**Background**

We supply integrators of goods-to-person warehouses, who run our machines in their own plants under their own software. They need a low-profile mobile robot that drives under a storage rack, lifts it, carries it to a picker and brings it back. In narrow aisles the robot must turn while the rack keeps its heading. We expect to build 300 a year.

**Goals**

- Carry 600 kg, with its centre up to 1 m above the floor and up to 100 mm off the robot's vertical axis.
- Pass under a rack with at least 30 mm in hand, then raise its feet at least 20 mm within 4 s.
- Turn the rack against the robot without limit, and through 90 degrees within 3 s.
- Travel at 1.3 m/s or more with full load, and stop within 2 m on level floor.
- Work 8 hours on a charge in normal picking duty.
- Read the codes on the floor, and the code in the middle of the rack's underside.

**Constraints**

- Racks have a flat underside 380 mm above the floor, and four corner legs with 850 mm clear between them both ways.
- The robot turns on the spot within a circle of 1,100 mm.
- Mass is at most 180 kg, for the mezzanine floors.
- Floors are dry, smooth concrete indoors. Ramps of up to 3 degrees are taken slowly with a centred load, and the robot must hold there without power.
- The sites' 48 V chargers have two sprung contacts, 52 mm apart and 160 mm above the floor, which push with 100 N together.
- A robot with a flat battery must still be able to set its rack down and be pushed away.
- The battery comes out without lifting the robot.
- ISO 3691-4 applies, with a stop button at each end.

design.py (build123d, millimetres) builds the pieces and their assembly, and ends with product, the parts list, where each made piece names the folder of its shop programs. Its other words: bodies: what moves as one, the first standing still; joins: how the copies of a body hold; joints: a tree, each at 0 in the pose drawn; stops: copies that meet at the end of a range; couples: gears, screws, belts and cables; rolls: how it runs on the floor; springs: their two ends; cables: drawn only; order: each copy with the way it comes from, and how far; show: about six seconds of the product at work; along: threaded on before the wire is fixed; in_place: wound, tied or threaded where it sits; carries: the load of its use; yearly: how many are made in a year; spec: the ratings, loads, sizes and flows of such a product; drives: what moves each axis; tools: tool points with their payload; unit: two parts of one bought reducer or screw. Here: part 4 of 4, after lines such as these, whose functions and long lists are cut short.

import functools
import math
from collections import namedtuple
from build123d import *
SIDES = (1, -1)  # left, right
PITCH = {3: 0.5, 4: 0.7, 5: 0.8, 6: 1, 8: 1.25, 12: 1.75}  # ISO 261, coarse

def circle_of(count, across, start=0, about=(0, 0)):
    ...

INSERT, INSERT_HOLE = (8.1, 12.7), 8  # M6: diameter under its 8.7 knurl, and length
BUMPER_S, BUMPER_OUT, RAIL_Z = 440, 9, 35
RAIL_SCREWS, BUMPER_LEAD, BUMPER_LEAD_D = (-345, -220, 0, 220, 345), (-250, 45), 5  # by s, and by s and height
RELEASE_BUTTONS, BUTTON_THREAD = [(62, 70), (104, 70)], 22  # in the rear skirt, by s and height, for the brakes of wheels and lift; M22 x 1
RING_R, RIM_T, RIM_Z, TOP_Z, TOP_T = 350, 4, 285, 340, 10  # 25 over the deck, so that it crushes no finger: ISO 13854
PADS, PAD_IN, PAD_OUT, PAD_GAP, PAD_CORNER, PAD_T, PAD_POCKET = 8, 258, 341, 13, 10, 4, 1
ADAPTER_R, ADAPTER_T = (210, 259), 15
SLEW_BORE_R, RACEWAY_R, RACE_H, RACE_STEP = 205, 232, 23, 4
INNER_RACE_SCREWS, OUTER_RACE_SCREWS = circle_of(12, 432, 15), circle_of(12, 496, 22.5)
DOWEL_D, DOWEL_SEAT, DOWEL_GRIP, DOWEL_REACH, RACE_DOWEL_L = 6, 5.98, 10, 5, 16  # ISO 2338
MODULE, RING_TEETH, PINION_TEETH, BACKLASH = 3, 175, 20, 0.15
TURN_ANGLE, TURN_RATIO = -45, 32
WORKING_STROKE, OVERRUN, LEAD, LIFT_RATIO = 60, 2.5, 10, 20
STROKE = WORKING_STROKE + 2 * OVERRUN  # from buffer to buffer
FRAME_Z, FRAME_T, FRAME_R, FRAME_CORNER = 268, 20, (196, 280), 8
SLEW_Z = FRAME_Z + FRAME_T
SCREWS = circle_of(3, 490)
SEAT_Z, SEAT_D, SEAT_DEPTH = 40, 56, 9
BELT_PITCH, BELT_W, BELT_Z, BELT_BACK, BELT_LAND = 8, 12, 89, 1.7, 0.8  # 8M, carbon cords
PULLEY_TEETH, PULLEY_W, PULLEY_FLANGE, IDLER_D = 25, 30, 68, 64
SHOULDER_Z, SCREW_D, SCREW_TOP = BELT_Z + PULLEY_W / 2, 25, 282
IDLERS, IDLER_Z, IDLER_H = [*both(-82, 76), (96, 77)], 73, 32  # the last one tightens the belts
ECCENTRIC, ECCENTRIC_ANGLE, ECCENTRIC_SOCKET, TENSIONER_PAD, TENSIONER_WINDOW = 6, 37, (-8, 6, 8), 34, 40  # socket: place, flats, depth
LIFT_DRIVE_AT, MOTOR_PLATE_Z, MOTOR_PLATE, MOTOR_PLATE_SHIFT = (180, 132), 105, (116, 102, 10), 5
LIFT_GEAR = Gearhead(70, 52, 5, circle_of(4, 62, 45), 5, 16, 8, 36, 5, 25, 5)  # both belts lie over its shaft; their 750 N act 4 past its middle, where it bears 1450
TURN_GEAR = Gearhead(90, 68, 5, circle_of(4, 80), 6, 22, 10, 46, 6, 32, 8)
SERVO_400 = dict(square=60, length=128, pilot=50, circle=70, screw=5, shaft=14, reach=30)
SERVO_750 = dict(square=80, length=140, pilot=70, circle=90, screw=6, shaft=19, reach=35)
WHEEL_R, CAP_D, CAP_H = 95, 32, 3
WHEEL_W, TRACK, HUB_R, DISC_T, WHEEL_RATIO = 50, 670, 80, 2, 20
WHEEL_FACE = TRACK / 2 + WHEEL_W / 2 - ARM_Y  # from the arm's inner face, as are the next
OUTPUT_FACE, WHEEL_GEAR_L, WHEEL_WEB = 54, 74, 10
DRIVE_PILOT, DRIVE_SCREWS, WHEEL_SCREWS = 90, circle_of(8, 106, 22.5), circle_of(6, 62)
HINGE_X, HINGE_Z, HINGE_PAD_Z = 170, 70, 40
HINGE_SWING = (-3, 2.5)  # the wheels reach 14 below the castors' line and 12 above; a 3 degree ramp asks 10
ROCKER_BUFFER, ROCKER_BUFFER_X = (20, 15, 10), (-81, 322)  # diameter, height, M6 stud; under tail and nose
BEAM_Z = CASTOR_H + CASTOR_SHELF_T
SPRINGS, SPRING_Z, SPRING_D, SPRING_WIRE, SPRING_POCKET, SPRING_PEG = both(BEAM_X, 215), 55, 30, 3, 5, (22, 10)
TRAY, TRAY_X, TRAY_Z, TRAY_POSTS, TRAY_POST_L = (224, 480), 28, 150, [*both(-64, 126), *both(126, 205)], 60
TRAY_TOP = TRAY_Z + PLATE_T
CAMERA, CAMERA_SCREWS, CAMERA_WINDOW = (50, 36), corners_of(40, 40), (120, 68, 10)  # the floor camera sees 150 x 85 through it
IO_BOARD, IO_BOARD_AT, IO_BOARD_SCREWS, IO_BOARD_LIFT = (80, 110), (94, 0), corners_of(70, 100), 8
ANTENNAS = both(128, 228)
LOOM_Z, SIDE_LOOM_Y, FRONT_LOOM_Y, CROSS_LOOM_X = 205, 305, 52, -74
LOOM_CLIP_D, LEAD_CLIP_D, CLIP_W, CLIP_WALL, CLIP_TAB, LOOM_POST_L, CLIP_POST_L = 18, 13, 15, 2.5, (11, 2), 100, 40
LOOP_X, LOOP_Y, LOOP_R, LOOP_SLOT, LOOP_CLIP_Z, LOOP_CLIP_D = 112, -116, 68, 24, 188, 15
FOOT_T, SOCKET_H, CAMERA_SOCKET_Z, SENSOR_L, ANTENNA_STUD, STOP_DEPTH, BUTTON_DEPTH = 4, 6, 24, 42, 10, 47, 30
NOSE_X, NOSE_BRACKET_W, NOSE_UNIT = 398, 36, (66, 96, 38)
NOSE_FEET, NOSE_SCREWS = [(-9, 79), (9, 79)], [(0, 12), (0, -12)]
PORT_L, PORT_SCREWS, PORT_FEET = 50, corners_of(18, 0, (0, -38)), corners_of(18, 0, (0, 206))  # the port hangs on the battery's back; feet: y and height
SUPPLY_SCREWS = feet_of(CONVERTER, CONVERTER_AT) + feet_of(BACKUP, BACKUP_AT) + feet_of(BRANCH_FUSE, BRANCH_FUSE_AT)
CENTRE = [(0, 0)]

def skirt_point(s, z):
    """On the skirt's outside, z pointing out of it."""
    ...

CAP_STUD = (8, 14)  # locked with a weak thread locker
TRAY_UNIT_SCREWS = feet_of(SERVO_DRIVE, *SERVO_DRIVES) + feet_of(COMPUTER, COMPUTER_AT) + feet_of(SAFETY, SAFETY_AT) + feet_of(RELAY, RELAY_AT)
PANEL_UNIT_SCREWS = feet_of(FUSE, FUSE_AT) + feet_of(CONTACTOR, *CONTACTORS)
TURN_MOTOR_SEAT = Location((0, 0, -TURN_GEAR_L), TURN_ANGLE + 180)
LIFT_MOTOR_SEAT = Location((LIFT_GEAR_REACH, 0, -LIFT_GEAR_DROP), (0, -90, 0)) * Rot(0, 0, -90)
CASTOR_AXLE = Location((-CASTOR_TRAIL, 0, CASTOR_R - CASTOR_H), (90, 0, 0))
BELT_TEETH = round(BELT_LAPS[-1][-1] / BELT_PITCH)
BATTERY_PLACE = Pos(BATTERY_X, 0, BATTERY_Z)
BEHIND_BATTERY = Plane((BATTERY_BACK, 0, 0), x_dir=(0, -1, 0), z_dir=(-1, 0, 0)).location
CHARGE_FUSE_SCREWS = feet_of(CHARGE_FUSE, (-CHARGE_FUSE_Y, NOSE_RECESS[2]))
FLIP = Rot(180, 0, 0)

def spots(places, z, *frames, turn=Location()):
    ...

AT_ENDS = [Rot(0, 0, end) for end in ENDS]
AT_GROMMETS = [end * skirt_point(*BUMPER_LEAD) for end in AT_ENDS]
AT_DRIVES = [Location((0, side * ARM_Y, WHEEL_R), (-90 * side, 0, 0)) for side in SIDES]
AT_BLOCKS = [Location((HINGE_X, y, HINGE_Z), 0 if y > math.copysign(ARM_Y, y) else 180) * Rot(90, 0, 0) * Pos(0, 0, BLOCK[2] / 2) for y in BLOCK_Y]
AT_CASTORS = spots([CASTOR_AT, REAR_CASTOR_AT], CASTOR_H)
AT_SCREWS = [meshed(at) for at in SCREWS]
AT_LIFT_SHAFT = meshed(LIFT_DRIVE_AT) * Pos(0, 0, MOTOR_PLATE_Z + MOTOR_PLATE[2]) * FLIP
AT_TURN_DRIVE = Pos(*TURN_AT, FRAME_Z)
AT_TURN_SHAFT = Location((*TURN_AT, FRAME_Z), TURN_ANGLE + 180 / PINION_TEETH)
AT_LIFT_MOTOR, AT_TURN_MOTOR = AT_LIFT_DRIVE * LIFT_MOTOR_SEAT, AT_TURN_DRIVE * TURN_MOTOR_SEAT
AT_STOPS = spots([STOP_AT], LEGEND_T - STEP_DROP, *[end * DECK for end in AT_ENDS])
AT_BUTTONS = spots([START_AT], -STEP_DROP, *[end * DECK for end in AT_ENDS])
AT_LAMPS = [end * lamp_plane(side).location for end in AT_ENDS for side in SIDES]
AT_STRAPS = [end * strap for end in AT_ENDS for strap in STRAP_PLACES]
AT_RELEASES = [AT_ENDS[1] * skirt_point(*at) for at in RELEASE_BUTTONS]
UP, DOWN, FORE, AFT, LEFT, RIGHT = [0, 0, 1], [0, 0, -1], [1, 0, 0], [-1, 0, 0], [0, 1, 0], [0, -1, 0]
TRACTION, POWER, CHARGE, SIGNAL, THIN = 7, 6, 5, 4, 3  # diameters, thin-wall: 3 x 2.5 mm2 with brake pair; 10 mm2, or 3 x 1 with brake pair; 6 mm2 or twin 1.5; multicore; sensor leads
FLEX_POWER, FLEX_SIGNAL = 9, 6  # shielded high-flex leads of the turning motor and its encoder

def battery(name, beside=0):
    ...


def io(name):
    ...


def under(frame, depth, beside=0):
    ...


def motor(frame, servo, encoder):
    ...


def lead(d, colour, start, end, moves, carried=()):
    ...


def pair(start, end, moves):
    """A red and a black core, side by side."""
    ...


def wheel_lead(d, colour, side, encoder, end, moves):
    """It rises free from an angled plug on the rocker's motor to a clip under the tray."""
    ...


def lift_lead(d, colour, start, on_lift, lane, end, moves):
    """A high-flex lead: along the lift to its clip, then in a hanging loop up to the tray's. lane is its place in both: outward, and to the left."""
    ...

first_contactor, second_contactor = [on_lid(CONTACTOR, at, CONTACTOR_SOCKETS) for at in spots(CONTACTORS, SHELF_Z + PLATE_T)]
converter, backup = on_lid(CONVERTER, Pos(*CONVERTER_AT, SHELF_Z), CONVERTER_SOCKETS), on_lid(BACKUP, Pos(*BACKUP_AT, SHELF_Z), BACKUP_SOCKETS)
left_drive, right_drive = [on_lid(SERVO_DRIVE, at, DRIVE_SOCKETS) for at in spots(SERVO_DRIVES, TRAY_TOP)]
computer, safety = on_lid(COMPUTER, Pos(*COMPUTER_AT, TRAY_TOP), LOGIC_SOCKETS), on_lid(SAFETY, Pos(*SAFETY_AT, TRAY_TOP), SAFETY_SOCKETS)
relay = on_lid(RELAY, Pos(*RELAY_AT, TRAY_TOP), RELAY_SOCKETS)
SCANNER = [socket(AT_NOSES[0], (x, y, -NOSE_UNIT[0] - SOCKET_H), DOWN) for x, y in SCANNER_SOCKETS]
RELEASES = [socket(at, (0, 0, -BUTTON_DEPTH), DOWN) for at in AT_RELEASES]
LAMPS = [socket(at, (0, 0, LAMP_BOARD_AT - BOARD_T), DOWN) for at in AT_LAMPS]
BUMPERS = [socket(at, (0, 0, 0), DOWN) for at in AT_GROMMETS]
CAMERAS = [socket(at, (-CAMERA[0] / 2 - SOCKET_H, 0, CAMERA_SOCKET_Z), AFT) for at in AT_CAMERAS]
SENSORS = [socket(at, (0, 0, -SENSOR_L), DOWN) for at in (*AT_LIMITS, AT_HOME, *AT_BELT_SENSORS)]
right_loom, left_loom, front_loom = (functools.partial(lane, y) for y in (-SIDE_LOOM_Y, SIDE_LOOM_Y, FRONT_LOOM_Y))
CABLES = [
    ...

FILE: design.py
    # motors with their brakes, and encoders
    lift_lead(FLEX_POWER, "orange", motor(AT_TURN_MOTOR, SERVO_400, 0), "s32 z228 x,y z", (0, -3), right_drive("motor b"), "z241 y,z x"),
    wheel_lead(TRACTION, "orange", 0, 0, left_drive("motor b"), "y254 z188 y,z x"),
    wheel_lead(TRACTION, "orange", 1, 0, right_drive("motor a"), "y-254 z188 y,z x"),
    lead(POWER, "orange", motor(AT_LIFT_MOTOR, SERVO_400, 0), relay("motor"), "y215 x280,y258 x142,z y x"),
    lead(POWER, "orange", relay("drive"), left_drive("motor a"), "z231 x126,y150 y,z x"),
    wheel_lead(SIGNAL, "green", 0, 1, safety("b3"), "y248 z228 y205 x50,y150,z220 y-62 x12,z228 x,y z"),
    wheel_lead(SIGNAL, "green", 1, 1, safety("c4"), "y-248 z228 x64,y-190 x,y,z233 z"),
    lead(SIGNAL, "green", safety("c5"), left_drive("encoder b"), "z237 x45 y140 x,y z"),
    lead(SIGNAL, "green", safety("c3"), right_drive("encoder a"), "z236 x,y z"),
    lead(SIGNAL, "green", motor(AT_LIFT_MOTOR, SERVO_400, 1), left_drive("encoder a"), "y198 x283,y264 x160,z213 y,z232 x z"),
    lift_lead(FLEX_SIGNAL, "green", motor(AT_TURN_MOTOR, SERVO_400, 1), "s10 y-134 z218 x,y z", (0, 4.5), right_drive("encoder b"), "z232 x,y z"),
    # 24 V, twin or with the bus
    lead(CHARGE, "blue", converter("out", 3), io("supply"), f"z{LOOM_Z - 3} {left_loom(2, -3)} x-76 y260,z228 y130 x y z"),
    lead(THIN, "blue", converter("out", -3), backup("in"), "z174 x,y z"),
    lead(SIGNAL, "blue", backup("out"), safety("a2"), f"z{LOOM_Z + 2} {left_loom(2, 2)} x-78 y260,z232 y x z"),
    lead(SIGNAL, "blue", io("computer"), computer("c5"), "z232 y x z"),
    lead(SIGNAL, "blue", io("safety"), safety("a5"), "z232 x,y z"),
    # safety circuit
    lead(SIGNAL, "yellow", under(AT_STOPS[0], STOP_DEPTH, 5), safety("a4"), f"z172 x385,y80 x335,{front_loom(4, 0)} x116 x76,z232 y x z"),
    lead(SIGNAL, "yellow", under(AT_STOPS[1], STOP_DEPTH, 5), safety("d1"), f"z180 x-368,y-235 x-300,{right_loom(0, 5)} x-84 y-260,z232 y x z"),
    lead(SIGNAL, "yellow", under(AT_BUTTONS[0], BUTTON_DEPTH), safety("d5"), f"z198 x310 {front_loom(-4, 0)} x116 x72,z232 y x z"),
    lead(SIGNAL, "yellow", SCANNER[0], safety("b5"), f"x345 z{LOOM_Z - 4} {front_loom(0, -4)} x116 x80,z232 y x z"),
    lead(THIN, "yellow", BUMPERS[0], safety("b4"), f"s26 z{LOOM_Z} x320,y-170 {front_loom(-3, 3.5)} x116 x84,z232 y x z"),
    lead(THIN, "yellow", BUMPERS[1], safety("a1"), f"s26 x-384,y238,z80 z112 x-345,y270,z150 x-300,{left_loom(-3, -3)} x-82 y260,z232 y x z"),
    lead(THIN, "grey", first_contactor("coil"), safety("b1", -3), f"z190 x-215,{right_loom(4, -5)} x-80 y-260,z228 y x z"),
    lead(THIN, "grey", second_contactor("coil"), safety("b1", 3), f"z190 x-215,{right_loom(-4, -5)} x-77 y-260,z228 y x z"),
    *[lead(THIN, "yellow", at, safety("d2", 3 * side), f"s20 x-385,y-195 x-374,y-246,z100 z150 x-300,{right_loom(4 * side, 5)} x-74 y-260,z232 y-125 x,y z") for at, side in zip(RELEASES, SIDES)],
    *[lead(THIN, "blue", at, backup("start", 2 * side), f"s20 x-330,z86 x{-278 + 2 * side} y235 z182 x,y z") for at, side in zip(RELEASES, SIDES)],
    lead(SIGNAL, "yellow", relay("coil"), safety("c2"), "z240 x55,y80 y x z"),
    *[lead(THIN, "yellow", at, safety("d4", 3 * side), "y-93 x160 z228 x,y z") for at, side in zip(SENSORS[3:], SIDES)],
    lead(SIGNAL, "yellow", left_drive("safe"), safety("b2"), "z232 x-70 y x z"),
    lead(SIGNAL, "yellow", right_drive("safe"), safety("d3"), "z232 x,y z"),
    # bus, scanner, cameras and radio
    lead(SIGNAL, "grey", under(AT_BUTTONS[1], BUTTON_DEPTH), battery("switch"), "z x-366,y225 x-345,y262 x y"),
    lead(SIGNAL, "grey", battery("data"), computer("a1"), f"{left_loom(-2, 0)} x-86 y260,z232 y x z"),
    lead(SIGNAL, "grey", safety("a3"), computer("c2"), "z232 x-66 y x z"),
    lead(SIGNAL, "grey", left_drive("bus on"), computer("a3"), "z232 x,y z"),
    lead(SIGNAL, "grey", left_drive("bus"), right_drive("bus"), f"z228 x{CROSS_LOOM_X} y120,z{LOOM_Z + 4} y-60 y,z228 x z"),
    lead(SIGNAL, "grey", SCANNER[1], computer("b5"), f"x340 z{LOOM_Z} {front_loom(0, 0)} x90 x56,y,z238 x z"),
    lead(SIGNAL, "black", CAMERAS[0], computer("c1"), "x z232 y z"),
    lead(SIGNAL, "black", CAMERAS[1], computer("b1"), "x-92 z232 y x z"),
    lead(THIN, "black", under(Pos(*ANTENNAS[0], TRAY_TOP), ANTENNA_STUD), computer("a5"), "z132 x152 z228 x,y z"),
    lead(THIN, "black", under(Pos(*ANTENNAS[1], TRAY_TOP), ANTENNA_STUD), computer("b4"), "z132 y-250 z236 x68,y-140 y x z"),
    # lamps, limit sensors and home sensor
    *pair(LAMPS[0], io("lamp 1"), f"s20 x300,y200,z244 y100 {front_loom(3, 3.5)} x103 y x z"),
    *pair(LAMPS[1], io("lamp 2"), f"s20 x316,y-170,z{LOOM_Z} {front_loom(0, 4)} x100 y x z"),
    *pair(LAMPS[2], io("lamp 3"), f"s20 x-230,{right_loom(0, -5)} x-70 y-260,z220 y-125 x92 y x z"),
    *pair(LAMPS[3], io("lamp 4"), f"s20 x-230,{left_loom(-1, 4)} x-70 y260,z224 y125 x40 x72,y90 y x z"),
    lead(THIN, "black", SENSORS[0], io("low"), "y-93 x165 z190 y x z"),
    lead(THIN, "black", SENSORS[1], io("high"), "y-93 z186 x170 y x z"),
    lift_lead(THIN, "black", SENSORS[2], "z237 x,y z", (5, 2.5), io("home"), "z210 x,y z"),
]


# ---- The product
ALU, SHEET_ALU, STEEL, STRONG_STEEL, STAINLESS = "aluminium 6061-T6", "aluminium 5052-H32", "mild steel S235", "structural steel S355", "stainless steel 303"
BLACK, ANODISED = "#1b1b1e paint", "#19191b anodised"


def made(name, material, finish, **words):
    return {name: {"folder": name.lower().replace(" ", "_"), "material": material, "finish": finish, **words}}


def bought(what, material, finish, grams, *threads, **words):
    return {"bought": what, "material": material, "finish": finish, "grams": grams, **({"threads": sum(threads, [])} if threads else {}), **words}


def threaded(places, d, start, end, frame=Location(), male=False, pitch=None):
    return [{"male": male, "d": d, "pitch": pitch or PITCH[d], "from": list((frame * Pos(x, y, start)).position), "to": list((frame * Pos(x, y, end)).position)} for x, y in places]


def motor_threads(servo, frame):
    return threaded(circle_of(4, servo["circle"], 45), servo["screw"], 0, 14, frame)


def gear_threads(gear):
    return threaded(gear.screws, gear.screw, 0, -14)


def end_thread(gear):
    return threaded(CENTRE, gear.end_screw, gear.reach, gear.reach - 2.5 * gear.end_screw)


def some(name, count, lot=1):
    """The names of so many copies: the first lot of them, the second, and so on."""
    return [f"{name}-{count * (lot - 1) + k + 1}" for k in range(count)]


def each(number, *names):
    return [f"{name}-{number}" for name in names]


def put(copies, way=None, travel=60):
    return {"put": [copies] if isinstance(copies, str) else copies, **({"from": list(way), "travel": travel} if way else {})}


def group(name, way, travel, *steps):
    """What is built aside, and then put in."""
    return [{"group": name, "steps": list(steps)}, put("@" + name, way, travel)]


def axis_of(place, way=1):
    return list(Plane(place).z_dir * way)


def hinge(name, on, place, **words):
    return {"name": name, "type": "hinge", "on": on, "moves": name, "at": list(place.position), "axis": axis_of(place), **words}


def push(name, place, travel, pair):
    return {"name": name, "type": "slide", "on": "chassis", "moves": name, "at": list(place.position), "axis": axis_of(place, -1), "range": [0, travel], "holds_by": pair}


def screw_unit(k):
    return group(f"screw unit {k}", UP, 120,
                 put(f"Bearing housing-{k}"),
                 *[put(each(n, "Screw bearing outer ring", "Screw bearing inner ring"), UP) for n in (2 * k - 1, 2 * k)],
                 put(f"Bearing cap-{k}", UP), put(some("Cap screw", 4, k), UP),
                 *group(f"spindle {k}", UP, 60, put(each(k, "Ball screw", "Ball nut")), put(f"Nut carrier-{k}", UP, 160), put(some("Nut screw", 6, k), DOWN),
                        put(f"Screw key-{k}", Plane(AT_SCREWS[k - 1]).x_dir), put(f"Screw pulley-{k}", DOWN, 90)),
                 put(f"Lock nut-{k}", DOWN))


def wheel_drive(k):
    out, inward = axis_of(AT_DRIVES[k - 1]), axis_of(AT_DRIVES[k - 1], -1)
    return [*group(f"drive {k}", inward, 60, put(each(k, "Wheel reducer", "Wheel reducer output", "Wheel reducer input")), put(each(k, "Wheel motor", "Wheel motor rotor"), inward), put(some("Wheel motor screw", 4, k), inward, 150)),
            put(some("Drive screw", 8, k), out), put(each(k, "Wheel hub", "Tyre"), out), put(some("Wheel screw", 6, k), out), put(f"Wheel disc-{k}", out), put(f"Wheel cap-{k}", out)]


def shaft_end(name, hub, place):
    return [put(copy, axis_of(place)) for copy in (hub, f"{name} washer-1", f"{name} screw-1")]


def gearmotor(k, reducer, motor, key, shaft):
    return [put(each(1, reducer, reducer + " output", reducer + " input")), put(each(k, "Axis motor", "Axis motor rotor"), axis_of(motor, -1)), put(some("Axis motor screw", 4, k), axis_of(motor, -1), 140), put(key, Plane(shaft).x_dir)]

def guide(k):
    return group(f"guide {k}", UP, 140, put(f"Bush carrier-{k}"), put(f"Ball bush-{k}", DOWN), put(some("Bush screw", 4, k), DOWN))


def dressed_cover(k, button, way):
    lamps = [step for n, hand in ((2 * k - 1, "Left"), (2 * k, "Right")) for step in (
        put(f"{hand} lens-{k}", axis_of(AT_LAMPS[n - 1])), put(f"LED board-{n}", axis_of(AT_LAMPS[n - 1], -1)), put(some("Lamp screw", 2, n), axis_of(AT_LAMPS[n - 1], -1)))]
    return group(f"cover {k}", way, 320, put(f"End cover-{k}"), put(some("Cover lug", 4, k), DOWN), put(some("Seam strap", 2, k), DOWN), put(some("Strap insert", 2, k), axis_of(AT_STOPS[k - 1])), *lamps,
                 put(f"Stop disc-{k}", axis_of(AT_STOPS[k - 1])), put(each(k, "Stop button body", "Stop button head"), axis_of(AT_STOPS[k - 1])),
                 put(f"Stop button nut-{k}", axis_of(AT_STOPS[k - 1], -1)), put(f"Stop button contacts-{k}", axis_of(AT_STOPS[k - 1], -1), 5),
                 put(each(1, f"{button} button body", f"{button} button cap"), axis_of(AT_BUTTONS[k - 1])), put(f"Button nut-{k}", axis_of(AT_BUTTONS[k - 1], -1), 30))


def dressed_panel(k, side):
    steps = [put(f"Side panel-{k}"), put(f"Wheel arch-{k}", (0, -side, 0)), put(some("Panel lug", 2, k), DOWN)]
    return [{"group": f"side {k}", "steps": steps}, {"put": [f"@side {k}"], "path": [[0, 0, 8], [0, side * 100, 0]]}]


WHEEL_REDUCER = "planetary wheel reducer 20:1, 100 N m, 8 kN radial, IP65"
LIFT_REDUCER = "right-angle planetary reducer size 70, 20:1, 44 N m, 1.45 kN radial at mid shaft"
TURN_REDUCER = "planetary reducer size 90, 32:1, 80 N m, 2.4 kN radial at mid shaft"
WHEEL_MOTOR = "servo motor 48 V 750 W, 2.4 N m, 3000 rpm, flange 80, with PL d sine encoder and spring-applied brake of 1.2 N m"
AXIS_MOTOR = "servo motor 48 V 400 W, 1.27 N m, 3000 rpm, flange 60, with absolute encoder and spring-applied brake of 1.5 N m"
BALL_SCREW = f"ball screw and nut 25 x 10, thread {SCREW_TOP - SHOULDER_Z:g} long, 29 kN"
SCREW_BEARING = "angular contact ball bearing 7204 B 2RS, 20 x 47 x 14"
SLEWING_RING = "sealed four-point slewing bearing, bore 410, outer gear module 3 x 175, with an index hole and four dowel holes"
CASTOR = "twin-wheel swivel castor 75 x 63, cast polyurethane on steel centres, 500 kg"
DRIVE_WHEEL = "polyurethane drive wheel 190 x 50 on a flange hub, 600 kg"
IDLER = f"smooth belt idler {IDLER_D} x 28 on ball bearings, bore 8"
TENSIONER = f"eccentric belt tensioning roller {IDLER_D} x 28 on ball bearings, bore 8, throw {ECCENTRIC}, with a hexagon socket"
ROLLERS = [*some("Idler roller", 2), "Tensioner roller-1"]
STOP_BUTTON = "emergency stop with a tall 40 mm mushroom head, for a 22 mm hole, twist release, 2 NC"
START_BUTTON = "panel push button 22 mm, momentary, lit green 24 V"
POWER_BUTTON = "panel push button 22 mm, latching, 5 A"
RELEASE_BUTTON = "panel push button 22 mm, momentary, 2 NO, IP65"
OBSTACLE_SENSOR = "laser obstacle sensor 24 V 4 W, PL d, 3 m protective range, fields picked by two-channel inputs, two safety outputs and a data port"
# Every screw that goes into metal has a locking patch, but for the two that carry current, which have conical spring washers.
SOCKET_SCREWS = {
    "M3x6": ["Board screw"], "M4x10": ["Panel unit screw", "Tray unit screw", "Charge fuse screw"], "M4x12": ["Converter screw"], "M4x50": ["Camera screw"],
    "M5x12": ["Bush screw", "Bracket screw", "Nose screw", "Loop screw"], "M5x16": ["Power panel screw", "Port screw"], "M5x20": ["Axis motor screw"],
    "M6x10": ["Clip screw"], "M6x12": ["Contact screw", "Peg screw"], "M6x16": ["Battery screw", "Tray screw"], "M6x20": ["Wheel motor screw", "Housing screw", "Carrier plate screw"],
    "M6x25": ["Drive screw", "Nut screw", "Carrier screw", "Turn reducer screw"], "M6x30": ["Keeper screw"],
    "M8x16": ["Castor screw"], "M8x20": ["Wheel screw", "Post top screw", "Adapter screw", "Pinion screw", "Frame screw"], "M8x25": ["Motor plate screw"], "M8x30": ["Race screw"],
    "M8x50": ["Idler screw"], "M8x60": ["Girder screw"], "M8x65": ["Block screw"],
}
PAYLOAD = 600

product = {
    "name": "Low-profile lifting mobile robot",
    "yearly": 300,
    "pieces": {
        **made("Chassis", "aluminium A356", BLACK),
        **made("Castor bridge", STEEL, "zinc steel"),
        **made("Girder", ALU, ANODISED),
        **made("Battery rail", ALU, "aluminium"),
        **made("Rocker arm", STRONG_STEEL, BLACK),
        **made("Rocker beam", STEEL, BLACK),
        **made("Castor shelf", STEEL, BLACK),
        **made("Spring peg", STEEL, BLACK),
        **made("Hinge spring", "spring steel", "blackened steel"),
        **made("Hinge pin", "alloy steel 42CrMo4", "blackened steel"),
        **made("Hinge block", ALU, "aluminium"),
        **made("Wheel disc", SHEET_ALU, "#141412 paint"),
        **made("Wheel cap", STAINLESS, "stainless steel"),
        **made("Bearing housing", ALU, "aluminium"),
        **made("Bearing cap", STEEL, "zinc steel"),
        **made("Nut carrier", ALU, ANODISED),
        **made("Bush carrier", ALU, ANODISED),
        **made("Carrier plate", STRONG_STEEL, "zinc steel"),
        **made("Motor plate", ALU, "aluminium"),
        **made("Guide post", "hardened shaft steel", "ground steel"),
        **made("Stop tube", "stainless steel 304", "stainless steel"),
        **made("Lower buffer", "rubber NBR", "black rubber"),
        **made("Upper buffer", "rubber NBR", "black rubber"),
        **made("Post cap", STEEL, "zinc steel"),
        **made("Lift frame", ALU, ANODISED),
        **made("Gear guard", SHEET_ALU, ANODISED),
        **made("Pinion", "steel C45", "blackened steel"),
        **made("Lower ring", ALU, "aluminium"),
        **made("Rod", STAINLESS, "stainless steel"),
        **made("Dust tray", "ABS", "#0a0a0a plastic"),
        **made("Adapter ring", ALU, ANODISED),
        **made("Liner", "ABS", "#161618 plastic"),
        **made("Top plate", ALU, "#74777a paint"),
        **made("Rim", SHEET_ALU, "aluminium"),
        **made("Pad", "rubber NBR", "black rubber"),
        **made("Power panel", SHEET_ALU, "aluminium"),
        **made("Electronics tray", SHEET_ALU, "aluminium"),
        **made("IO board", "FR4", "green plastic"),
        **made("LED board", "FR4", "white plastic"),
        **made("Limit bracket", STEEL, "zinc steel"),
        **made("Nose bracket", STEEL, "zinc steel"),
        **made("Port bracket", STEEL, "zinc steel"),
        **made("Tray bracket", STEEL, "zinc steel"),
        **made("Frame bracket", STEEL, "zinc steel"),
        **made("Camera hood", "PETG", "black plastic"),
        **made("Camera pane", "acrylic", "clear"),
        **made("Charging block", "acetal (POM)", "black plastic"),
        **made("Charging contact", "copper", "nickel"),
        **made("End cover", "ABS", "#f59600 plastic"),
        **made("Side panel", "ABS", "#1b1b1e plastic"),
        **made("Wheel arch", "ABS", "#0e0e10 plastic"),
        **made("Cover lug", "ABS", "black plastic"),
        **made("Panel lug", "ABS", "black plastic"),
        **made("Seam strap", "ABS", "black plastic"),
        **made("Left lens", "PC", "#f0e2dc plastic"),
        **made("Right lens", "PC", "#f0e2dc plastic"),
        **{name: {"bought": "ISO4762 " + size} for size, names in SOCKET_SCREWS.items() for name in names},
        "Top screw": {"bought": "ISO4762 M6x16", "finish": "blackened steel"},
        "Rail screw": {"bought": "ISO10642 M4x12"},
        "Cap screw": {"bought": "ISO10642 M4x12"},
        "Bridge screw": {"bought": "ISO10642 M8x25"},
        "Cover screw": {"bought": "ISO4017 M6x16", "finish": "blackened steel"},  # tightened to 1 N m, which is 4 MPa on the ear under its washer
        "Dust tray screw": {"bought": "ISO7380 M4x8", "finish": "blackened steel"},
        "Guard screw": {"bought": "ISO7380 M4x8"},
        "Lift reducer screw": {"bought": "ISO7380 M5x16"},
        "Shaft screw": {"bought": "ISO7380 M5x12"},
        "Limit dog": {"bought": "ISO4017 M8x10"},
        "Castor washer": {"bought": "ISO7089 M8"},
        "Post foot screw": {"bought": "ISO10642 M8x55"},
        "Lower ring screw": {"bought": "ISO7380 M5x40"},
        "Lamp screw": {"bought": "TAPPING 2.9x9.5"},
        "Battery rail screw": {"bought": "ISO10642 M6x25"},
        "Dowel": {"bought": f"ISO2338 {DOWEL_D}x{DOWEL_GRIP + ADAPTER_T + DOWEL_REACH}"},
        "Race dowel": {"bought": f"ISO2338 {DOWEL_D}x{RACE_DOWEL_L}"},
        "Contact nut": {"bought": "ISO4035 M12"},
        "Strap insert": bought("knurled heat-set insert for M6, 8.7 x 12.7, for an 8 mm hole", "brass", "brass", 3, threaded(CENTRE, 6, 0, -INSERT[1])),
        "Sensor nut": {"bought": "ISO4035 M8x1"},
        "Shaft washer": bought("large washer 5.3 x 22 x 2", "steel", "zinc steel", 5),
        "Pinion washer": bought("shaft end washer 8.4 x 32 x 4", "steel", "zinc steel", 23),
        "Keeper washer": bought("large washer 6.4 x 20 x 1.5", "steel", "zinc steel", 3),
        "Cover washer": bought("large washer 6.4 x 18 x 1.6", "steel", "blackened steel", 3),
        "Keeper spacer": bought("round spacer for M6, 15 long, plain, outside 10", "aluminium", "aluminium", 2),
        "Lead grommet": bought("rubber cable sleeve 3 x 5 x 12", "rubber CR", "black rubber", 0.2),
        "Screw key": bought("round-ended shaft key 6 x 6 x 25 to DIN 6885", "steel C45", "bright steel", 7),
        "Shaft key": bought(f"round-ended shaft key {LIFT_GEAR.key} x {LIFT_GEAR.key} x {LIFT_GEAR.key_length} to DIN 6885", "steel C45", "bright steel", 5),
        "Pinion key": bought("round-ended shaft key 6 x 6 x 32 to DIN 6885", "steel C45", "bright steel", 9),
        "Lock nut": bought("shaft nut KM4, M20 x 1, with a locking patch", "steel", "blackened steel", 20, threaded(CENTRE, 20, 0, -6, pitch=1)),
        "Button nut": bought("lock nut M22 x 1", "brass", "nickel", 5, threaded(CENTRE, 22, 3, 0, pitch=1)),
        **{name: bought(f"male-female hexagon standoff M6 x {length} + 10", "steel", "zinc steel", grams, threaded(CENTRE, 6, 0, -10, male=True), threaded(CENTRE, 6, length, length - 13))
           for name, length, grams in (("Tray post", TRAY_POST_L, 40), ("Loom post", LOOM_POST_L, 67), ("Clip post", CLIP_POST_L, 26))},
        "Rocker buffer": bought("stop buffer 20 x 15, polyurethane 90 Shore A on a steel plate, stud M6 x 10", "polyurethane", "black rubber", 12, threaded(CENTRE, 6, 0, -ROCKER_BUFFER[2], male=True)),
        "Board post": bought("brass board spacer M3 x 8 with a 6 mm stud", "brass", "nickel", 2, threaded(CENTRE, 3, 0, -6, male=True), threaded(CENTRE, 3, IO_BOARD_LIFT, 1.5)),
        "Hinge bush": bought("flanged wrapped plain bush 20 x 23 x 21.5, steel with PTFE lining", "steel", "grey steel", 19),
        "Bumper rail": bought("aluminium rail for a safety edge, bent to order", "aluminium", "aluminium", 110),
        "Bumper edge": bought("safety edge 26 x 9, rubber switch profile with 8k2 end resistor", "rubber EPDM", "black rubber", 170),
        "Castor plate": bought(CASTOR, "steel", "zinc steel", 520),
        "Castor fork": bought(CASTOR, "steel", "zinc steel", 560),
        "Castor wheels": bought(CASTOR, "polyurethane", "dark grey plastic", 1100),
        "Wheel reducer": bought(WHEEL_REDUCER, "steel", "blackened steel", 3700, threaded(DRIVE_SCREWS, 6, 0, -10), motor_threads(SERVO_750, Pos(0, 0, -WHEEL_GEAR_L))),
        "Wheel reducer output": bought(WHEEL_REDUCER, "steel", "bright steel", 1700, threaded(WHEEL_SCREWS, 8, OUTPUT_FACE, 42.5)),
        "Wheel reducer input": bought(WHEEL_REDUCER, "steel", "bright steel", 150),
        "Wheel motor": bought(WHEEL_MOTOR, "aluminium", "black paint", 2500),
        "Wheel motor rotor": bought(WHEEL_MOTOR, "steel", "bright steel", 900),
        "Wheel hub": bought(DRIVE_WHEEL, "aluminium", "black paint", 950, threaded(CENTRE, CAP_STUD[0], WHEEL_FACE - DISC_T, WHEEL_FACE - DISC_T - 16)),
        "Tyre": bought(DRIVE_WHEEL, "polyurethane", "#141412 plastic", 490),
        "Screw bearing outer ring": bought(SCREW_BEARING, "bearing steel", "ground steel", 50),
        "Screw bearing inner ring": bought(SCREW_BEARING, "bearing steel", "ground steel", 60),
        "Ball screw": bought(BALL_SCREW, "bearing steel", "bright steel", 790, threaded(CENTRE, 20, SEAT_Z - 7, SEAT_Z + 2, male=True, pitch=1)),
        "Ball nut": bought(BALL_SCREW, "bearing steel", "grey steel", 572),
        "Screw pulley": bought("timing pulley 8M, 25 teeth, for two 12 mm belts, bore 20, keyway", "steel", "blackened steel", 590),
        "Motor pulley": bought(f"timing pulley 8M, 25 teeth, for two 12 mm belts, bore {LIFT_GEAR.shaft}, keyway", "steel", "blackened steel", 600),
        "Belt": bought(f"timing belt round-tooth 8 mm, carbon cords, 12 wide, endless, {BELT_TEETH * BELT_PITCH} long, {BELT_TEETH} teeth, 1500 N working pull, matched pair", "rubber", "black rubber", 100, flexible=True),
        "Idler sleeve": bought(IDLER, "steel", "bright steel", 70),
        "Idler roller": bought(IDLER, "aluminium", "aluminium", 230),
        "Tensioner sleeve": bought(TENSIONER, "steel", "bright steel", 220),
        "Tensioner roller": bought(TENSIONER, "aluminium", "aluminium", 190),
        "Lift reducer": bought(LIFT_REDUCER, "aluminium", "dark grey paint", 1950, gear_threads(LIFT_GEAR), motor_threads(SERVO_400, LIFT_MOTOR_SEAT)),
        "Lift reducer output": bought(LIFT_REDUCER, "steel", "bright steel", 490, end_thread(LIFT_GEAR)),
        "Lift reducer input": bought(LIFT_REDUCER, "steel", "bright steel", 110),
        "Turn reducer": bought(TURN_REDUCER, "steel", "grey steel", 2700, gear_threads(TURN_GEAR), motor_threads(SERVO_400, TURN_MOTOR_SEAT)),
        "Turn reducer output": bought(TURN_REDUCER, "steel", "bright steel", 820, end_thread(TURN_GEAR)),
        "Turn reducer input": bought(TURN_REDUCER, "steel", "bright steel", 100),
        "Axis motor": bought(AXIS_MOTOR, "aluminium", "black paint", 1250),
        "Axis motor rotor": bought(AXIS_MOTOR, "steel", "bright steel", 450),
        "Ball bush": bought("linear ball bush 25 x 40 x 59, flanged, 980 N, 1570 N static", "bearing steel", "ground steel", 340),
        "Slewing inner race": bought(SLEWING_RING, "bearing steel", "blackened steel", 6500),
        "Slewing outer race": bought(SLEWING_RING, "bearing steel", "blackened steel", 7900, threaded(OUTER_RACE_SCREWS, 8, RACE_STEP + RACE_H, RACE_STEP + RACE_H - 17)),
        "Battery": bought("lithium iron phosphate battery pack 48 V 36 Ah, with BMS protection, thermistor, CAN, handle and plugs", "steel", "dark grey paint", 17000,
                          *[threaded(places, size, 0, -2 * size, BATTERY_PLACE.inverse() * BEHIND_BATTERY) for places, size in ((PORT_FEET, 5), (CHARGE_FUSE_SCREWS, 4))]),
        "Backup supply": bought("DC backup module 24 V 0.8 Ah, NiMH, with charger, 3 A fuse, low-voltage cut-off, and an output that is off but for 60 s from its start input", "ABS", "grey plastic", 330),
        "Charge fuse": bought("bolt-down fuse 40 A 58 V in a covered holder", "PA6", "black plastic", 40),
        "Main fuse": bought("bolt-down fuse 80 A 58 V in a covered holder", "PA6", "black plastic", 70),
        "Branch fuse": bought("blade fuse 10 A 58 V in a covered holder", "PA6", "black plastic", 20),
        "Contactor": bought("DC contactor 100 A, coil 24 V", "PA6", "black plastic", 220),
        "Converter": bought("DC-DC converter 48 V to 24 V 150 W, short-circuit proof", "aluminium", "aluminium", 300),
        "Servo drive": bought("dual-axis servo drive 48 V, 2 x 20 A, 60 A peak, with precharge, safe stop 1, brake outputs and angled power plugs", "aluminium", "black paint", 850),
        "Computer": bought("fanless computer 24 V 15 W with inertial sensor, CAN and wireless", "aluminium", "dark grey paint", 520),
        "Safety controller": bought("two-channel safety controller 24 V 5 W, PL d, with safe speed and direction for two encoders, which it loops through", "PC", "yellow plastic", 340),
        "Shorting relay": bought("dynamic braking relay, coil 24 V 1 W, three normally closed 16 A poles with a guided feedback contact, on three 1 ohm 25 W resistors", "aluminium", "aluminium", 160),
        "Rack camera": bought("code camera with ring light 24 V 3 W, through holes", "aluminium", "black paint", 160),
        "Floor camera": bought("code camera with ring light 24 V 3 W, tapped holes", "aluminium", "black paint", 160, threaded(CAMERA_SCREWS, 4, 0, 12)),
        "Antenna": bought("stud antenna 2.4 and 5 GHz", "ABS", "black plastic", 15, threaded(CENTRE, 6, 0, -10, male=True)),
        "Proximity sensor": bought("inductive proximity sensor M8 x 1, 24 V, 4 mm range, with plug", "stainless steel 304", "stainless steel", 15, threaded(CENTRE, 8, -0.5, -34, male=True, pitch=1)),
        "Belt sensor": bought("diffuse optical sensor M8 x 1, 24 V, 6 mm range with background suppression", "stainless steel 304", "stainless steel", 15, threaded(CENTRE, 8, -0.5, -34, male=True, pitch=1)),
        "Obstacle sensor": bought(OBSTACLE_SENSOR, "aluminium", "aluminium", 320, threaded([(y, NOSE_BRACKET_W / 2 - NOSE_UNIT[0]) for _, y in NOSE_SCREWS], 5, NOSE_UNIT[2] / 2, NOSE_UNIT[2] / 2 - 12, Plane.XZ.location)),
        "Sensor pane": bought(OBSTACLE_SENSOR, "PC", "#200a08 plastic", 4),
        "Loom clip": bought(f"rubber-lined cable clamp {LOOM_CLIP_D} mm, band 15 wide, for M6", "steel", "zinc steel", 14),
        "Lead clip": bought(f"rubber-lined cable clamp {LEAD_CLIP_D} mm, band 15 wide, for M6", "steel", "zinc steel", 11),
        "Loop clip": bought(f"rubber-lined cable clamp {LOOP_CLIP_D} mm, band 15 wide, for M6", "steel", "zinc steel", 12),
        "Contact washer": {"bought": "ISO7089 M12"},
        "Terminal washer": bought("conical spring washer 6.4 x 12 x 1.5, drawn flat", "spring steel", "zinc steel", 1),
        "Ring terminal": bought("ring terminal M6 for 6 mm2 wire", "copper", "tin", 4),
        "Stop disc": bought("yellow legend disc 60 mm for a 22 mm stop button", "PVC", "#e8cc10 plastic", 2),
        "Stop button body": bought(STOP_BUTTON, "PA6", "black plastic", 14, threaded(CENTRE, 22, -13, -0.5, male=True, pitch=1.5)),
        "Stop button head": bought(STOP_BUTTON, "PA6", "#b81410 plastic", 14),
        "Stop button nut": bought(STOP_BUTTON, "PA6", "grey plastic", 4, threaded(CENTRE, 22, -6, 0, pitch=1.5)),
        "Stop button contacts": bought(STOP_BUTTON, "PA6", "grey plastic", 28),
        "Start button body": bought(START_BUTTON, "stainless steel 304", "stainless steel", 29, threaded(CENTRE, 22, 0, -16, male=True, pitch=1)),
        "Start button cap": bought(START_BUTTON, "PC", "#20e040 plastic", 2),
        "Power button body": bought(POWER_BUTTON, "stainless steel 304", "stainless steel", 29, threaded(CENTRE, 22, 0, -16, male=True, pitch=1)),
        "Power button cap": bought(POWER_BUTTON, "stainless steel 304", "stainless steel", 5),
        "Release button body": bought(RELEASE_BUTTON, "stainless steel 304", "blackened steel", 29, threaded(CENTRE, BUTTON_THREAD, 0, -16, male=True, pitch=1)),
        "Release button cap": bought(RELEASE_BUTTON, "stainless steel 304", "blackened steel", 5),
    },
    "bodies": {
        "chassis": ["Chassis-1"],
        "rocker": [*each(1, "Rocker beam", "Castor shelf", "Castor plate"), *some("Castor washer", 4), *some("Castor screw", 4), *some("Drive screw", 16), *some("Wheel motor screw", 8),
                   *[copy for k in (1, 2) for copy in each(k, "Rocker arm", "Spring peg", "Hinge pin", "Wheel reducer", "Wheel motor")]],
        **{f"{side} wheel": [*each(k, "Wheel reducer output", "Wheel hub", "Tyre", "Wheel disc", "Wheel cap"), *some("Wheel screw", 6, k)] for k, side in ((1, "left"), (2, "right"))},
        **{f"{side} rotor": each(k, "Wheel motor rotor", "Wheel reducer input") for k, side in ((1, "left"), (2, "right"))},
        **{f"{end} swivel": [f"Castor fork-{k}"] for k, end in ((1, "front"), (2, "rear"))},
        **{f"{end} castor": [f"Castor wheels-{k}"] for k, end in ((1, "front"), (2, "rear"))},
        "lift": [*each(1, "Lift frame", "Lower ring", "Dust tray", "Camera pane", "Gear guard", "Limit dog", "Slewing inner race", "Turn reducer", "Frame bracket"), "Axis motor-2", "Proximity sensor-3", "Sensor nut-5",
                 "Loop clip-2", "Clip screw-12", *some("Loop screw", 2, 2), *some("Race dowel", 2), *some("Carrier plate screw", 12), *some("Frame screw", 6),
                 *[copy for k in (1, 2, 3) for copy in each(k, "Ball nut", "Nut carrier", "Carrier plate", "Ball bush", "Bush carrier")], *some("Nut screw", 18), *some("Bush screw", 12), *some("Carrier screw", 12),
                 *some("Rod", 6), *some("Lower ring screw", 6), *some("Dust tray screw", 3), *some("Guard screw", 6), *some("Race screw", 12), *some("Turn reducer screw", 4), *some("Axis motor screw", 4, 2)],
        **{f"screw {k}": [*each(k, "Ball screw", "Screw key", "Screw pulley", "Lock nut"), *some("Screw bearing inner ring", 2, k)] for k in (1, 2, 3)},
        **{f"idler {k}": [copy] for k, copy in enumerate(ROLLERS, 1)},
        "lift pulley": each(1, "Lift reducer output", "Motor pulley", "Shaft key", "Shaft washer", "Shaft screw"),
        "lift rotor": each(1, "Axis motor rotor", "Lift reducer input"),
        "ring": [*each(1, "Slewing outer race", "Adapter ring", "Liner", "Top plate", "Rim"), *some("Pad", PADS), *some("Adapter screw", 12), *some("Top screw", 12), *some("Dowel", 2)],
        "pinion": each(1, "Turn reducer output", "Pinion", "Pinion key", "Pinion washer", "Pinion screw"),
        "turn rotor": ["Axis motor rotor-2", "Turn reducer input-1"],
        "front stop": ["Stop button head-1"],
        "rear stop": ["Stop button head-2"],
        "start": ["Start button cap-1"],
        "power": ["Power button cap-1"],
        "wheel release": ["Release button cap-1"],
        "lift release": ["Release button cap-2"],
    },
    "joins": [
        *[["Rocker beam-1", copy, "weld"] for copy in (*some("Rocker arm", 2), "Castor shelf-1", *some("Spring peg", 2))],  # MIG fillets on both faces of each arm, with a mandrel through the reducers' seats
        ["Rim-1", "Top plate-1", "weld"],  # TIG stitches from below
        *[[f"Hinge pin-{k}", f"Rocker arm-{k}", "press"] for k in (1, 2)],
        *[[f"Hinge bush-{k}", f"Hinge block-{k}", "press"] for k in (1, 2, 3, 4)],
        *[[f"Strap insert-{k}", f"Seam strap-{k}", "press"] for k in (1, 2, 3, 4)],  # knurled, and melted in with a hot tip
        *[[copy, "Chassis-1", "press"] for copy in some("Lead grommet", 2)],
        *[[copy, "Lower ring-1", "glue"] for copy in some("Rod", 6)],  # retaining compound
        *[[f"Bumper edge-{k}", f"Bumper rail-{k}", "snap"] for k in (1, 2)],
        *[[copy, f"Slewing {race} race-1", "press"] for name, race in (("Race dowel", "inner"), ("Dowel", "outer")) for copy in some(name, 2)],
        ["Liner-1", "Adapter ring-1", "glue"],  # an elastic bead
        ["Camera hood-1", "Chassis-1", "glue"],  # bedded in sealant
        ["Camera pane-1", "Dust tray-1", "glue"],
        *[[copy, "Top plate-1", "glue"] for copy in some("Pad", PADS)],
        *[[f"Lower buffer-{k}", f"Stop tube-{k}", "glue"] for k in (1, 2, 3)],
        *[[copy, "Chassis-1", "rests"] for copy in some("Stop tube", 3)],  # captive on their posts
        *[[f"Upper buffer-{k}", f"Post cap-{k}", "glue"] for k in (1, 2, 3)],
        *[[copy, f"End cover-{k}", "glue"] for k in (1, 2) for copy in some("Cover lug", 4, k) + some("Seam strap", 2, k) + each(k, "Left lens", "Right lens")],
        *[[copy, f"Side panel-{k}", "glue"] for k in (1, 2) for copy in some("Panel lug", 2, k) + each(k, "Wheel arch")],
    ],
    "joints": [
        hinge("rocker", "chassis", Location((HINGE_X, 0, HINGE_Z), (-90, 0, 0)), range=list(HINGE_SWING), holds_by="load"),  # it follows bumps and dips of the floor
        *[hinge(f"{side} {part}", "rocker", Location((0, way * TRACK / 2, WHEEL_R), (-90, 0, 0))) for side, way in (("left", 1), ("right", -1)) for part in ("wheel", "rotor")],
        hinge("front swivel", "rocker", AT_CASTORS[0]),
        hinge("rear swivel", "chassis", AT_CASTORS[1]),
        *[hinge(f"{end} castor", f"{end} swivel", at * CASTOR_AXLE * FLIP) for end, at in zip(("front", "rear"), AT_CASTORS)],
        {"name": "lift", "type": "slide", "on": "chassis", "moves": "lift", "at": [0, 0, FRAME_Z], "axis": UP, "range": [0, STROKE]},
        *[hinge(f"screw {k + 1}", "chassis", at) for k, at in enumerate(spots(SCREWS, BELT_Z))],
        *[hinge(f"idler {k + 1}", "chassis", at) for k, at in enumerate(spots(IDLERS, BELT_Z))],
        hinge("lift pulley", "chassis", Pos(*LIFT_DRIVE_AT, BELT_Z)),
        hinge("lift rotor", "chassis", AT_LIFT_MOTOR),
        hinge("ring", "lift", Pos(0, 0, SLEW_Z)),
        hinge("pinion", "lift", AT_TURN_DRIVE),
        hinge("turn rotor", "lift", AT_TURN_MOTOR),
        push("front stop", AT_STOPS[0], 5, each(1, "Stop button body", "Stop button head")),
        push("rear stop", AT_STOPS[1], 5, each(2, "Stop button body", "Stop button head")),
        push("start", AT_BUTTONS[0], 3, each(1, "Start button body", "Start button cap")),  # it holds no setting: its own spring returns it
        push("power", AT_BUTTONS[1], 3, each(1, "Power button body", "Power button cap")),
        *[push(f"{name} release", AT_RELEASES[k - 1], 3, each(k, "Release button body", "Release button cap")) for k, name in ((1, "wheel"), (2, "lift"))],  # sprung like the start button
    ],
    "stops": [
        *[{"joint": "rocker", "at": swing, "between": ["Rocker arm-1", f"Rocker buffer-{k}"]} for swing, k in zip(HINGE_SWING, (1, 3))],
        {"joint": "lift", "at": 0, "between": ["Ball bush-1", "Lower buffer-1"]},
        {"joint": "lift", "at": STROKE, "between": ["Ball bush-1", "Upper buffer-1"]},
    ],
    "couples": [
        *[{"follows": f"{side} rotor", "drive": f"{side} wheel", "ratio": WHEEL_RATIO, "between": each(k, "Wheel reducer input", "Wheel reducer output"), "unit": True} for k, side in ((1, "left"), (2, "right"))],
        {"follows": "screw 1", "drive": "lift", "ratio": -360 / LEAD, "between": ["Ball screw-1", "Ball nut-1"], "unit": True},
        *[{"follows": f"screw {k}", "drive": "screw 1", "between": [f"Screw pulley-{k}", "Screw pulley-1"], "belt": f"Belt-{k - 1}", "ratio": 1} for k in (2, 3)],  # both belts run over every wheel
        *[{"follows": f"idler {k}", "drive": joint, "between": [ROLLERS[k - 1], wheel], "belt": f"Belt-{n}", "crossed": True}
          for k, joint, wheel, n in ((1, "screw 2", "Screw pulley-2", 2), (2, "screw 3", "Screw pulley-3", 1), (3, "lift pulley", "Motor pulley-1", 2))],
        {"follows": "lift pulley", "drive": "screw 1", "between": ["Motor pulley-1", "Screw pulley-1"], "belt": "Belt-1", "ratio": 1},
        {"follows": "lift rotor", "drive": "lift pulley", "ratio": LIFT_RATIO, "between": ["Lift reducer input-1", "Lift reducer output-1"], "unit": True},
        {"follows": "pinion", "drive": "ring", "ratio": -RING_TEETH / PINION_TEETH, "between": ["Pinion-1", "Slewing outer race-1"]},
        {"follows": "turn rotor", "drive": "pinion", "ratio": TURN_RATIO, "between": ["Turn reducer input-1", "Turn reducer output-1"], "unit": True},
    ],
    "springs": [{"copy": f"Hinge spring-{k + 1}", "from": ["chassis", [*at, SPRING_Z]], "to": ["rocker", [*at, BEAM_Z]]} for k, at in enumerate(SPRINGS)],
    "rolls": {"along": FORE, "wheels": [["left wheel", "Tyre-1"], ["right wheel", "Tyre-2"], ["front castor", "Castor wheels-1"], ["rear castor", "Castor wheels-2"]]},
    "drives": [
        # rated: 2.4 N m x 20 x 0.95; peak: the drive's 41 A limit, for the reducer's 100 N m
        *[{"joint": f"{side} wheel", "by": each(k, "Wheel motor", "Wheel motor rotor"), "rated": 45, "peak": 98, "speed": 900, "brake": True} for k, side in ((1, "left"), (2, "right"))],
        # rated: 14 N m on a lead of 10; peak: the drive's 10 A limit, 1.27 N m x 20. That is 800 N on two belts of 1500 N each, and 25 of the reducer's 44 N m
        {"joint": "lift", "by": each(1, "Axis motor", "Axis motor rotor"), "rated": 8000, "peak": 12500, "speed": 25, "brake": True},
        # 1.27 N m x 32 x 8.75 x 0.85, and at the drive's 16 A limit; that peak is 1.9 kN on the pinion and 75 MPa on its key
        {"joint": "ring", "by": each(2, "Axis motor", "Axis motor rotor"), "rated": 290, "peak": 460, "speed": 60, "brake": True},
    ],
    "tools": [{"on": "Top plate-1", "at": [0, 0, TOP_Z + PAD_T - PAD_POCKET], "payload_kg": PAYLOAD}],
    "carries": [{"on": some("Pad", PADS), "newtons": round(9.81 * PAYLOAD)}],
    # 48 V, 80 A: battery > main fuse > contactors 1 and 2 in series > servo drive 2 > servo drive 1, on 10 mm2 leads; the return runs beside them to the battery.
    # 48 V, 30 A charge: rear contacts > 40 A charge fuse > the battery's switched charge port. The power button wakes the battery's own switch.
    # 24 V, 3.6 A: the battery's second outlet > 10 A branch fuse > converter > IO board's 5 A fuse > computer and cameras; > safety controller > contactor coils, the drives' logic and the four brakes.
    # 24 V, 1.5 A backup: converter > backup supply > safety controller. Its output is off, and nothing drains it, until a release button's second pole starts it for a minute: 0.6 of its 19 Wh.
    # With the battery dead, one button then frees the wheel brakes for that minute; the other frees the lift's brake while it is held, if the shorting relay's feedback contact is closed.
    # That relay lies in the lift motor's lead. The safety controller holds it open only while the drive has torque; else it joins the phases through 1 ohm each,
    # and 640 kg (0.38 N m, 3 A, 9 W in each resistor) sink at 7 mm/s, with the motor at 800 rpm.
    # Servo drive 1 runs the left wheel (19 A, limited to 41, as is the right) and the lift (5 A, limited to 10), drive 2 the right wheel and the ring (10 A, limited to 16);
    # each motor has one lead for phases and brake, and a shielded one for its encoder. The computer commands both, and the battery and IO board, over CAN.
    # Both wheel encoders go to the safety controller first, and from there to their drives. It picks the obstacle sensor's protective field by their speed (1.8 m at 1.3 m/s, the limit),
    # and trips above 1.35 m/s forward or 0.05 m/s in reverse, ISO 3691-4. The computer only reads the sensor's data port, and slows in the warning field.
    # The protective field, both stop buttons and both bumper edges reach the safety controller, which makes a category 1 stop, IEC 60204-1: the motors brake at 0.67 m/s2 on a watched ramp,
    # and at standstill, or after 2 s, the brakes close and torque and both contactors drop. The start button resets it. A belt sensor that loses its belt lets the lift only lower.
    # The robot turns on the spot and travels forward; it reverses only onto its charger, and then stops in 4.3 of the rear bumper edge's 5 mm.
    # The IO board switches the four LED boards (20 mA each) and its buzzer, and reads the two limit sensors and the home sensor.
    "cables": CABLES,
    # With the lift down and no power: the boards are reached through the ring, the covers come off after four bolts, the fuses then lie open in the rear corners,
    # and the battery, unplugged, slides out aft by its handle after four screws, with the charging port on its back.
    # The belts are tightened through the ring, with the dust tray out. For new ones the top plate comes off; the six frame screws and the three post screws then lie open from above,
    # and the turntable, its three leads unplugged and out of the tray's clip, is hoisted off in one piece. With the limit bracket and the tensioner unscrewed,
    # each belt lifts over the three carriers, and passes on its side under the motor's pulley and between hood and floor camera. The tray, the slewing ring and the bush carriers stay as set.
    "order": [
        put("Chassis-1"),
        *[step for k, (end, way) in enumerate(zip(AT_ENDS, (FORE, AFT))) for step in (
            put(f"Bumper rail-{k + 1}", way, 220),
            *[put(copy, axis_of(end * skirt_point(s, RAIL_Z))) for copy, s in zip(some("Rail screw", len(RAIL_SCREWS), k + 1), RAIL_SCREWS)],
            put(f"Lead grommet-{k + 1}", axis_of(AT_GROMMETS[k])), put(f"Bumper edge-{k + 1}", way, 220))],
        put(some("Keeper spacer", 8), UP), put(some("Keeper washer", 8), UP), put(some("Keeper screw", 8), UP), put(some("Peg screw", 4), UP),
        put(some("Guide post", 3), UP), put(some("Post foot screw", 3), DOWN), put(some("Stop tube", 3), UP, 200), put(some("Lower buffer", 3), UP, 130),
        put(some("Rocker buffer", 4), UP), put(some("Battery rail", 2), UP), put(some("Battery rail screw", 4), UP), put("Camera hood-1", UP),
        *[put(each(k, "Release button body", "Release button cap"), axis_of(at)) for k, at in enumerate(AT_RELEASES, 1)],
        *group("rear castor", UP, 130, put("Castor bridge-1"), put(each(2, "Castor plate", "Castor fork", "Castor wheels"), DOWN), put(some("Castor washer", 4, 2), DOWN), put(some("Castor screw", 4, 2), DOWN)),
        put(some("Bridge screw", 4), UP),
        *screw_unit(1), *screw_unit(2), *screw_unit(3), put(some("Housing screw", 12), UP), put("Limit dog-1", RIGHT, 30),
        *[put(each(k, "Idler sleeve", "Idler roller"), UP) for k in (1, 2)], put(some("Idler screw", 2), UP),
        put(some("Hinge spring", 2), UP),
        *group("front half", UP, 280,
               put("Rocker beam-1"), put("Rocker arm-1", LEFT), put("Rocker arm-2", RIGHT), put("Castor shelf-1", DOWN), put(some("Spring peg", 2), DOWN),
               put("Hinge pin-1", LEFT), put("Hinge pin-2", RIGHT),  # their seats are reamed in line after welding
               *[step for k, at in enumerate(AT_BLOCKS, 1) for step in group(f"hinge block {k}", axis_of(at, -1), 40, put(f"Hinge block-{k}"), put(f"Hinge bush-{k}", axis_of(at)))],
               *wheel_drive(1), *wheel_drive(2),
               put(each(1, "Castor plate", "Castor fork", "Castor wheels"), DOWN), put(some("Castor washer", 4), DOWN), put(some("Castor screw", 4), DOWN)),
        put(some("Block screw", 8), UP, 80), put(some("Girder", 2), UP, 110), put(some("Girder screw", 8), UP, 80),
        *group("lift drive", UP, 80, *gearmotor(1, "Lift reducer", AT_LIFT_MOTOR, "Shaft key-1", AT_LIFT_SHAFT), put("Motor plate-1", DOWN), put(some("Lift reducer screw", 4), DOWN), *shaft_end("Shaft", "Motor pulley-1", AT_LIFT_SHAFT)),
        put(some("Motor plate screw", 2), UP),
        {"put": some("Belt", 2), "in_place": "wound"},  # endless: they are dropped over the three nuts, set to one height, and slipped under the motor's pulley
        {"put": each(1, "Tensioner sleeve", "Tensioner roller"), "path": [[-10, 10, 0], [0, 0, 180]]}, put("Idler screw-3", UP),  # slid against the belts' backs
        *group("limits", UP, 180, put("Limit bracket-1"), put(some("Proximity sensor", 2) + some("Belt sensor", 2), RIGHT),
               put([f"Sensor nut-{k}" for k in (1, 3, 6, 8)], LEFT), put([f"Sensor nut-{k}" for k in (2, 4, 7, 9)], RIGHT)),
        put(some("Bracket screw", 2, 3), UP, 140),
        *group("power panel", UP, 80, put("Power panel-1"), put(["Main fuse-1", *some("Contactor", 2)], UP), put(some("Panel unit screw", len(PANEL_UNIT_SCREWS)), UP)),
        put(some("Power panel screw", 3), UP), put(each(1, "Converter", "Backup supply", "Branch fuse"), UP), put(some("Converter screw", len(SUPPLY_SCREWS)), UP),
        put(some("Loom post", 5), UP), put(some("Loom clip", 2) + some("Lead clip", 3), UP), put(some("Clip screw", 5), UP),
        put(some("Tray post", 4), UP),
        *group("electronics", UP, 200,
               put("Electronics tray-1"), put([*some("Servo drive", 2), "Computer-1", "Safety controller-1", "Shorting relay-1"], UP), put(some("Tray unit screw", len(TRAY_UNIT_SCREWS)), UP),
               put(some("Board post", 4), UP), put("IO board-1", UP), put(some("Board screw", 4), UP),
               put("Rack camera-1", UP), put("Floor camera-1", DOWN), put(some("Camera screw", 4), UP), put(some("Antenna", 2), UP),
               put(some("Clip post", 3), UP), put(some("Lead clip", 3, 2), UP), put(some("Clip screw", 8)[5:], UP), put(some("Lead clip", 2, 4), DOWN), put(some("Clip screw", 2, 5), DOWN),
               put("Tray bracket-1", UP), put(some("Loop screw", 2), UP), put("Loop clip-1", UP), put("Clip screw-11", RIGHT)),
        put(some("Tray screw", 4), UP),
        *group("front sensor", UP, 80, put("Nose bracket-1"), put(["Obstacle sensor-1", "Sensor pane-1"], UP), put(some("Nose screw", 2), DOWN)),
        put(some("Bracket screw", 2), UP),
        *guide(1), *guide(2), *guide(3), put(some("Carrier plate", 3), UP), put(some("Carrier plate screw", 12), UP),
        *group("lift frame", UP, 260,
               put("Lift frame-1"),
               *group("lower ring", DOWN, 110, put("Lower ring-1"), put(some("Rod", 6), UP)), put(some("Lower ring screw", 6), DOWN),
               put("Proximity sensor-3", DOWN), put("Sensor nut-5", DOWN),
               put("Frame bracket-1", DOWN), put(some("Loop screw", 2, 2), DOWN), put("Loop clip-2", RIGHT), put("Clip screw-12", RIGHT),
               *group("turn drive", DOWN, 60, *gearmotor(2, "Turn reducer", AT_TURN_MOTOR, "Pinion key-1", AT_TURN_SHAFT)), put(some("Turn reducer screw", 4), UP)),
        # the carriers' screws are tightened with the lift down, after it has been run through its stroke
        put(some("Frame screw", 6), UP), put(some("Carrier screw", 12), UP), put(some("Upper buffer", 3), UP), put(some("Post cap", 3), UP), put(some("Post top screw", 3), UP),

        put("Gear guard-1", UP), put(some("Guard screw", 6), UP), put("Dust tray-1", UP, 110), put(some("Dust tray screw", 3), UP, 110), put("Camera pane-1", UP, 110),
        # the round dowel hole, cut in one set-up with the reducer's seat, gives the gears their centre distance
        *group("slewing ring", UP, 60, put(["Slewing inner race-1", "Slewing outer race-1"]), put(some("Race dowel", 2), DOWN), put(some("Dowel", 2), UP)),
        put(some("Race screw", 12), UP), *shaft_end("Pinion", "Pinion-1", AT_TURN_SHAFT),
        put("Adapter ring-1", UP), put(some("Adapter screw", 12), UP), put("Liner-1", UP, 90),
        *group("top", UP, 80, put("Top plate-1"), put("Rim-1", DOWN), put(some("Pad", PADS), UP)),
        put(some("Top screw", 12), UP),
        *group("battery", AFT, 320, put("Battery-1"), put("Charge fuse-1", AFT), put(some("Charge fuse screw", 2), AFT),
               *group("charging port", AFT, 80, put("Charging block-1"), put(some("Charging contact", 2), AFT, 80),
                      *[put(some(name, 2), FORE) for name in ("Contact washer", "Contact nut", "Ring terminal", "Terminal washer", "Contact screw")], put("Port bracket-1", UP), put(some("Port screw", 2), UP)),
               put(some("Bracket screw", 2, 2), AFT)),
        put(some("Battery screw", 4), UP),
        *dressed_cover(1, "Start", FORE), *dressed_cover(2, "Power", AFT), *dressed_panel(1, 1), *dressed_panel(2, -1),
        *[{"put": [f"{name}-{k}"], "path": [axis_of(at, rise), [0, math.copysign(100, at.position.Y), 0]]} for k, at in enumerate(AT_STRAPS, 1) for name, rise in (("Cover washer", 5), ("Cover screw", 17))],
    ],
    "show": [
        {"move": {"roll": 500}, "seconds": 1.2},
        {"move": {"lift": STROKE - OVERRUN}, "seconds": 2.5},
        {"move": {"ring": 90}, "seconds": 1.6},
        {"move": {"roll": 0}, "seconds": 1.2},
        {"move": {"lift": OVERRUN}, "seconds": 2.4},
    ],
    "spec": {"size": [956, None, TOP_Z + PAD_T - PAD_POCKET], "grams": 145000, "volts": 48, "run_hours": 8},
}
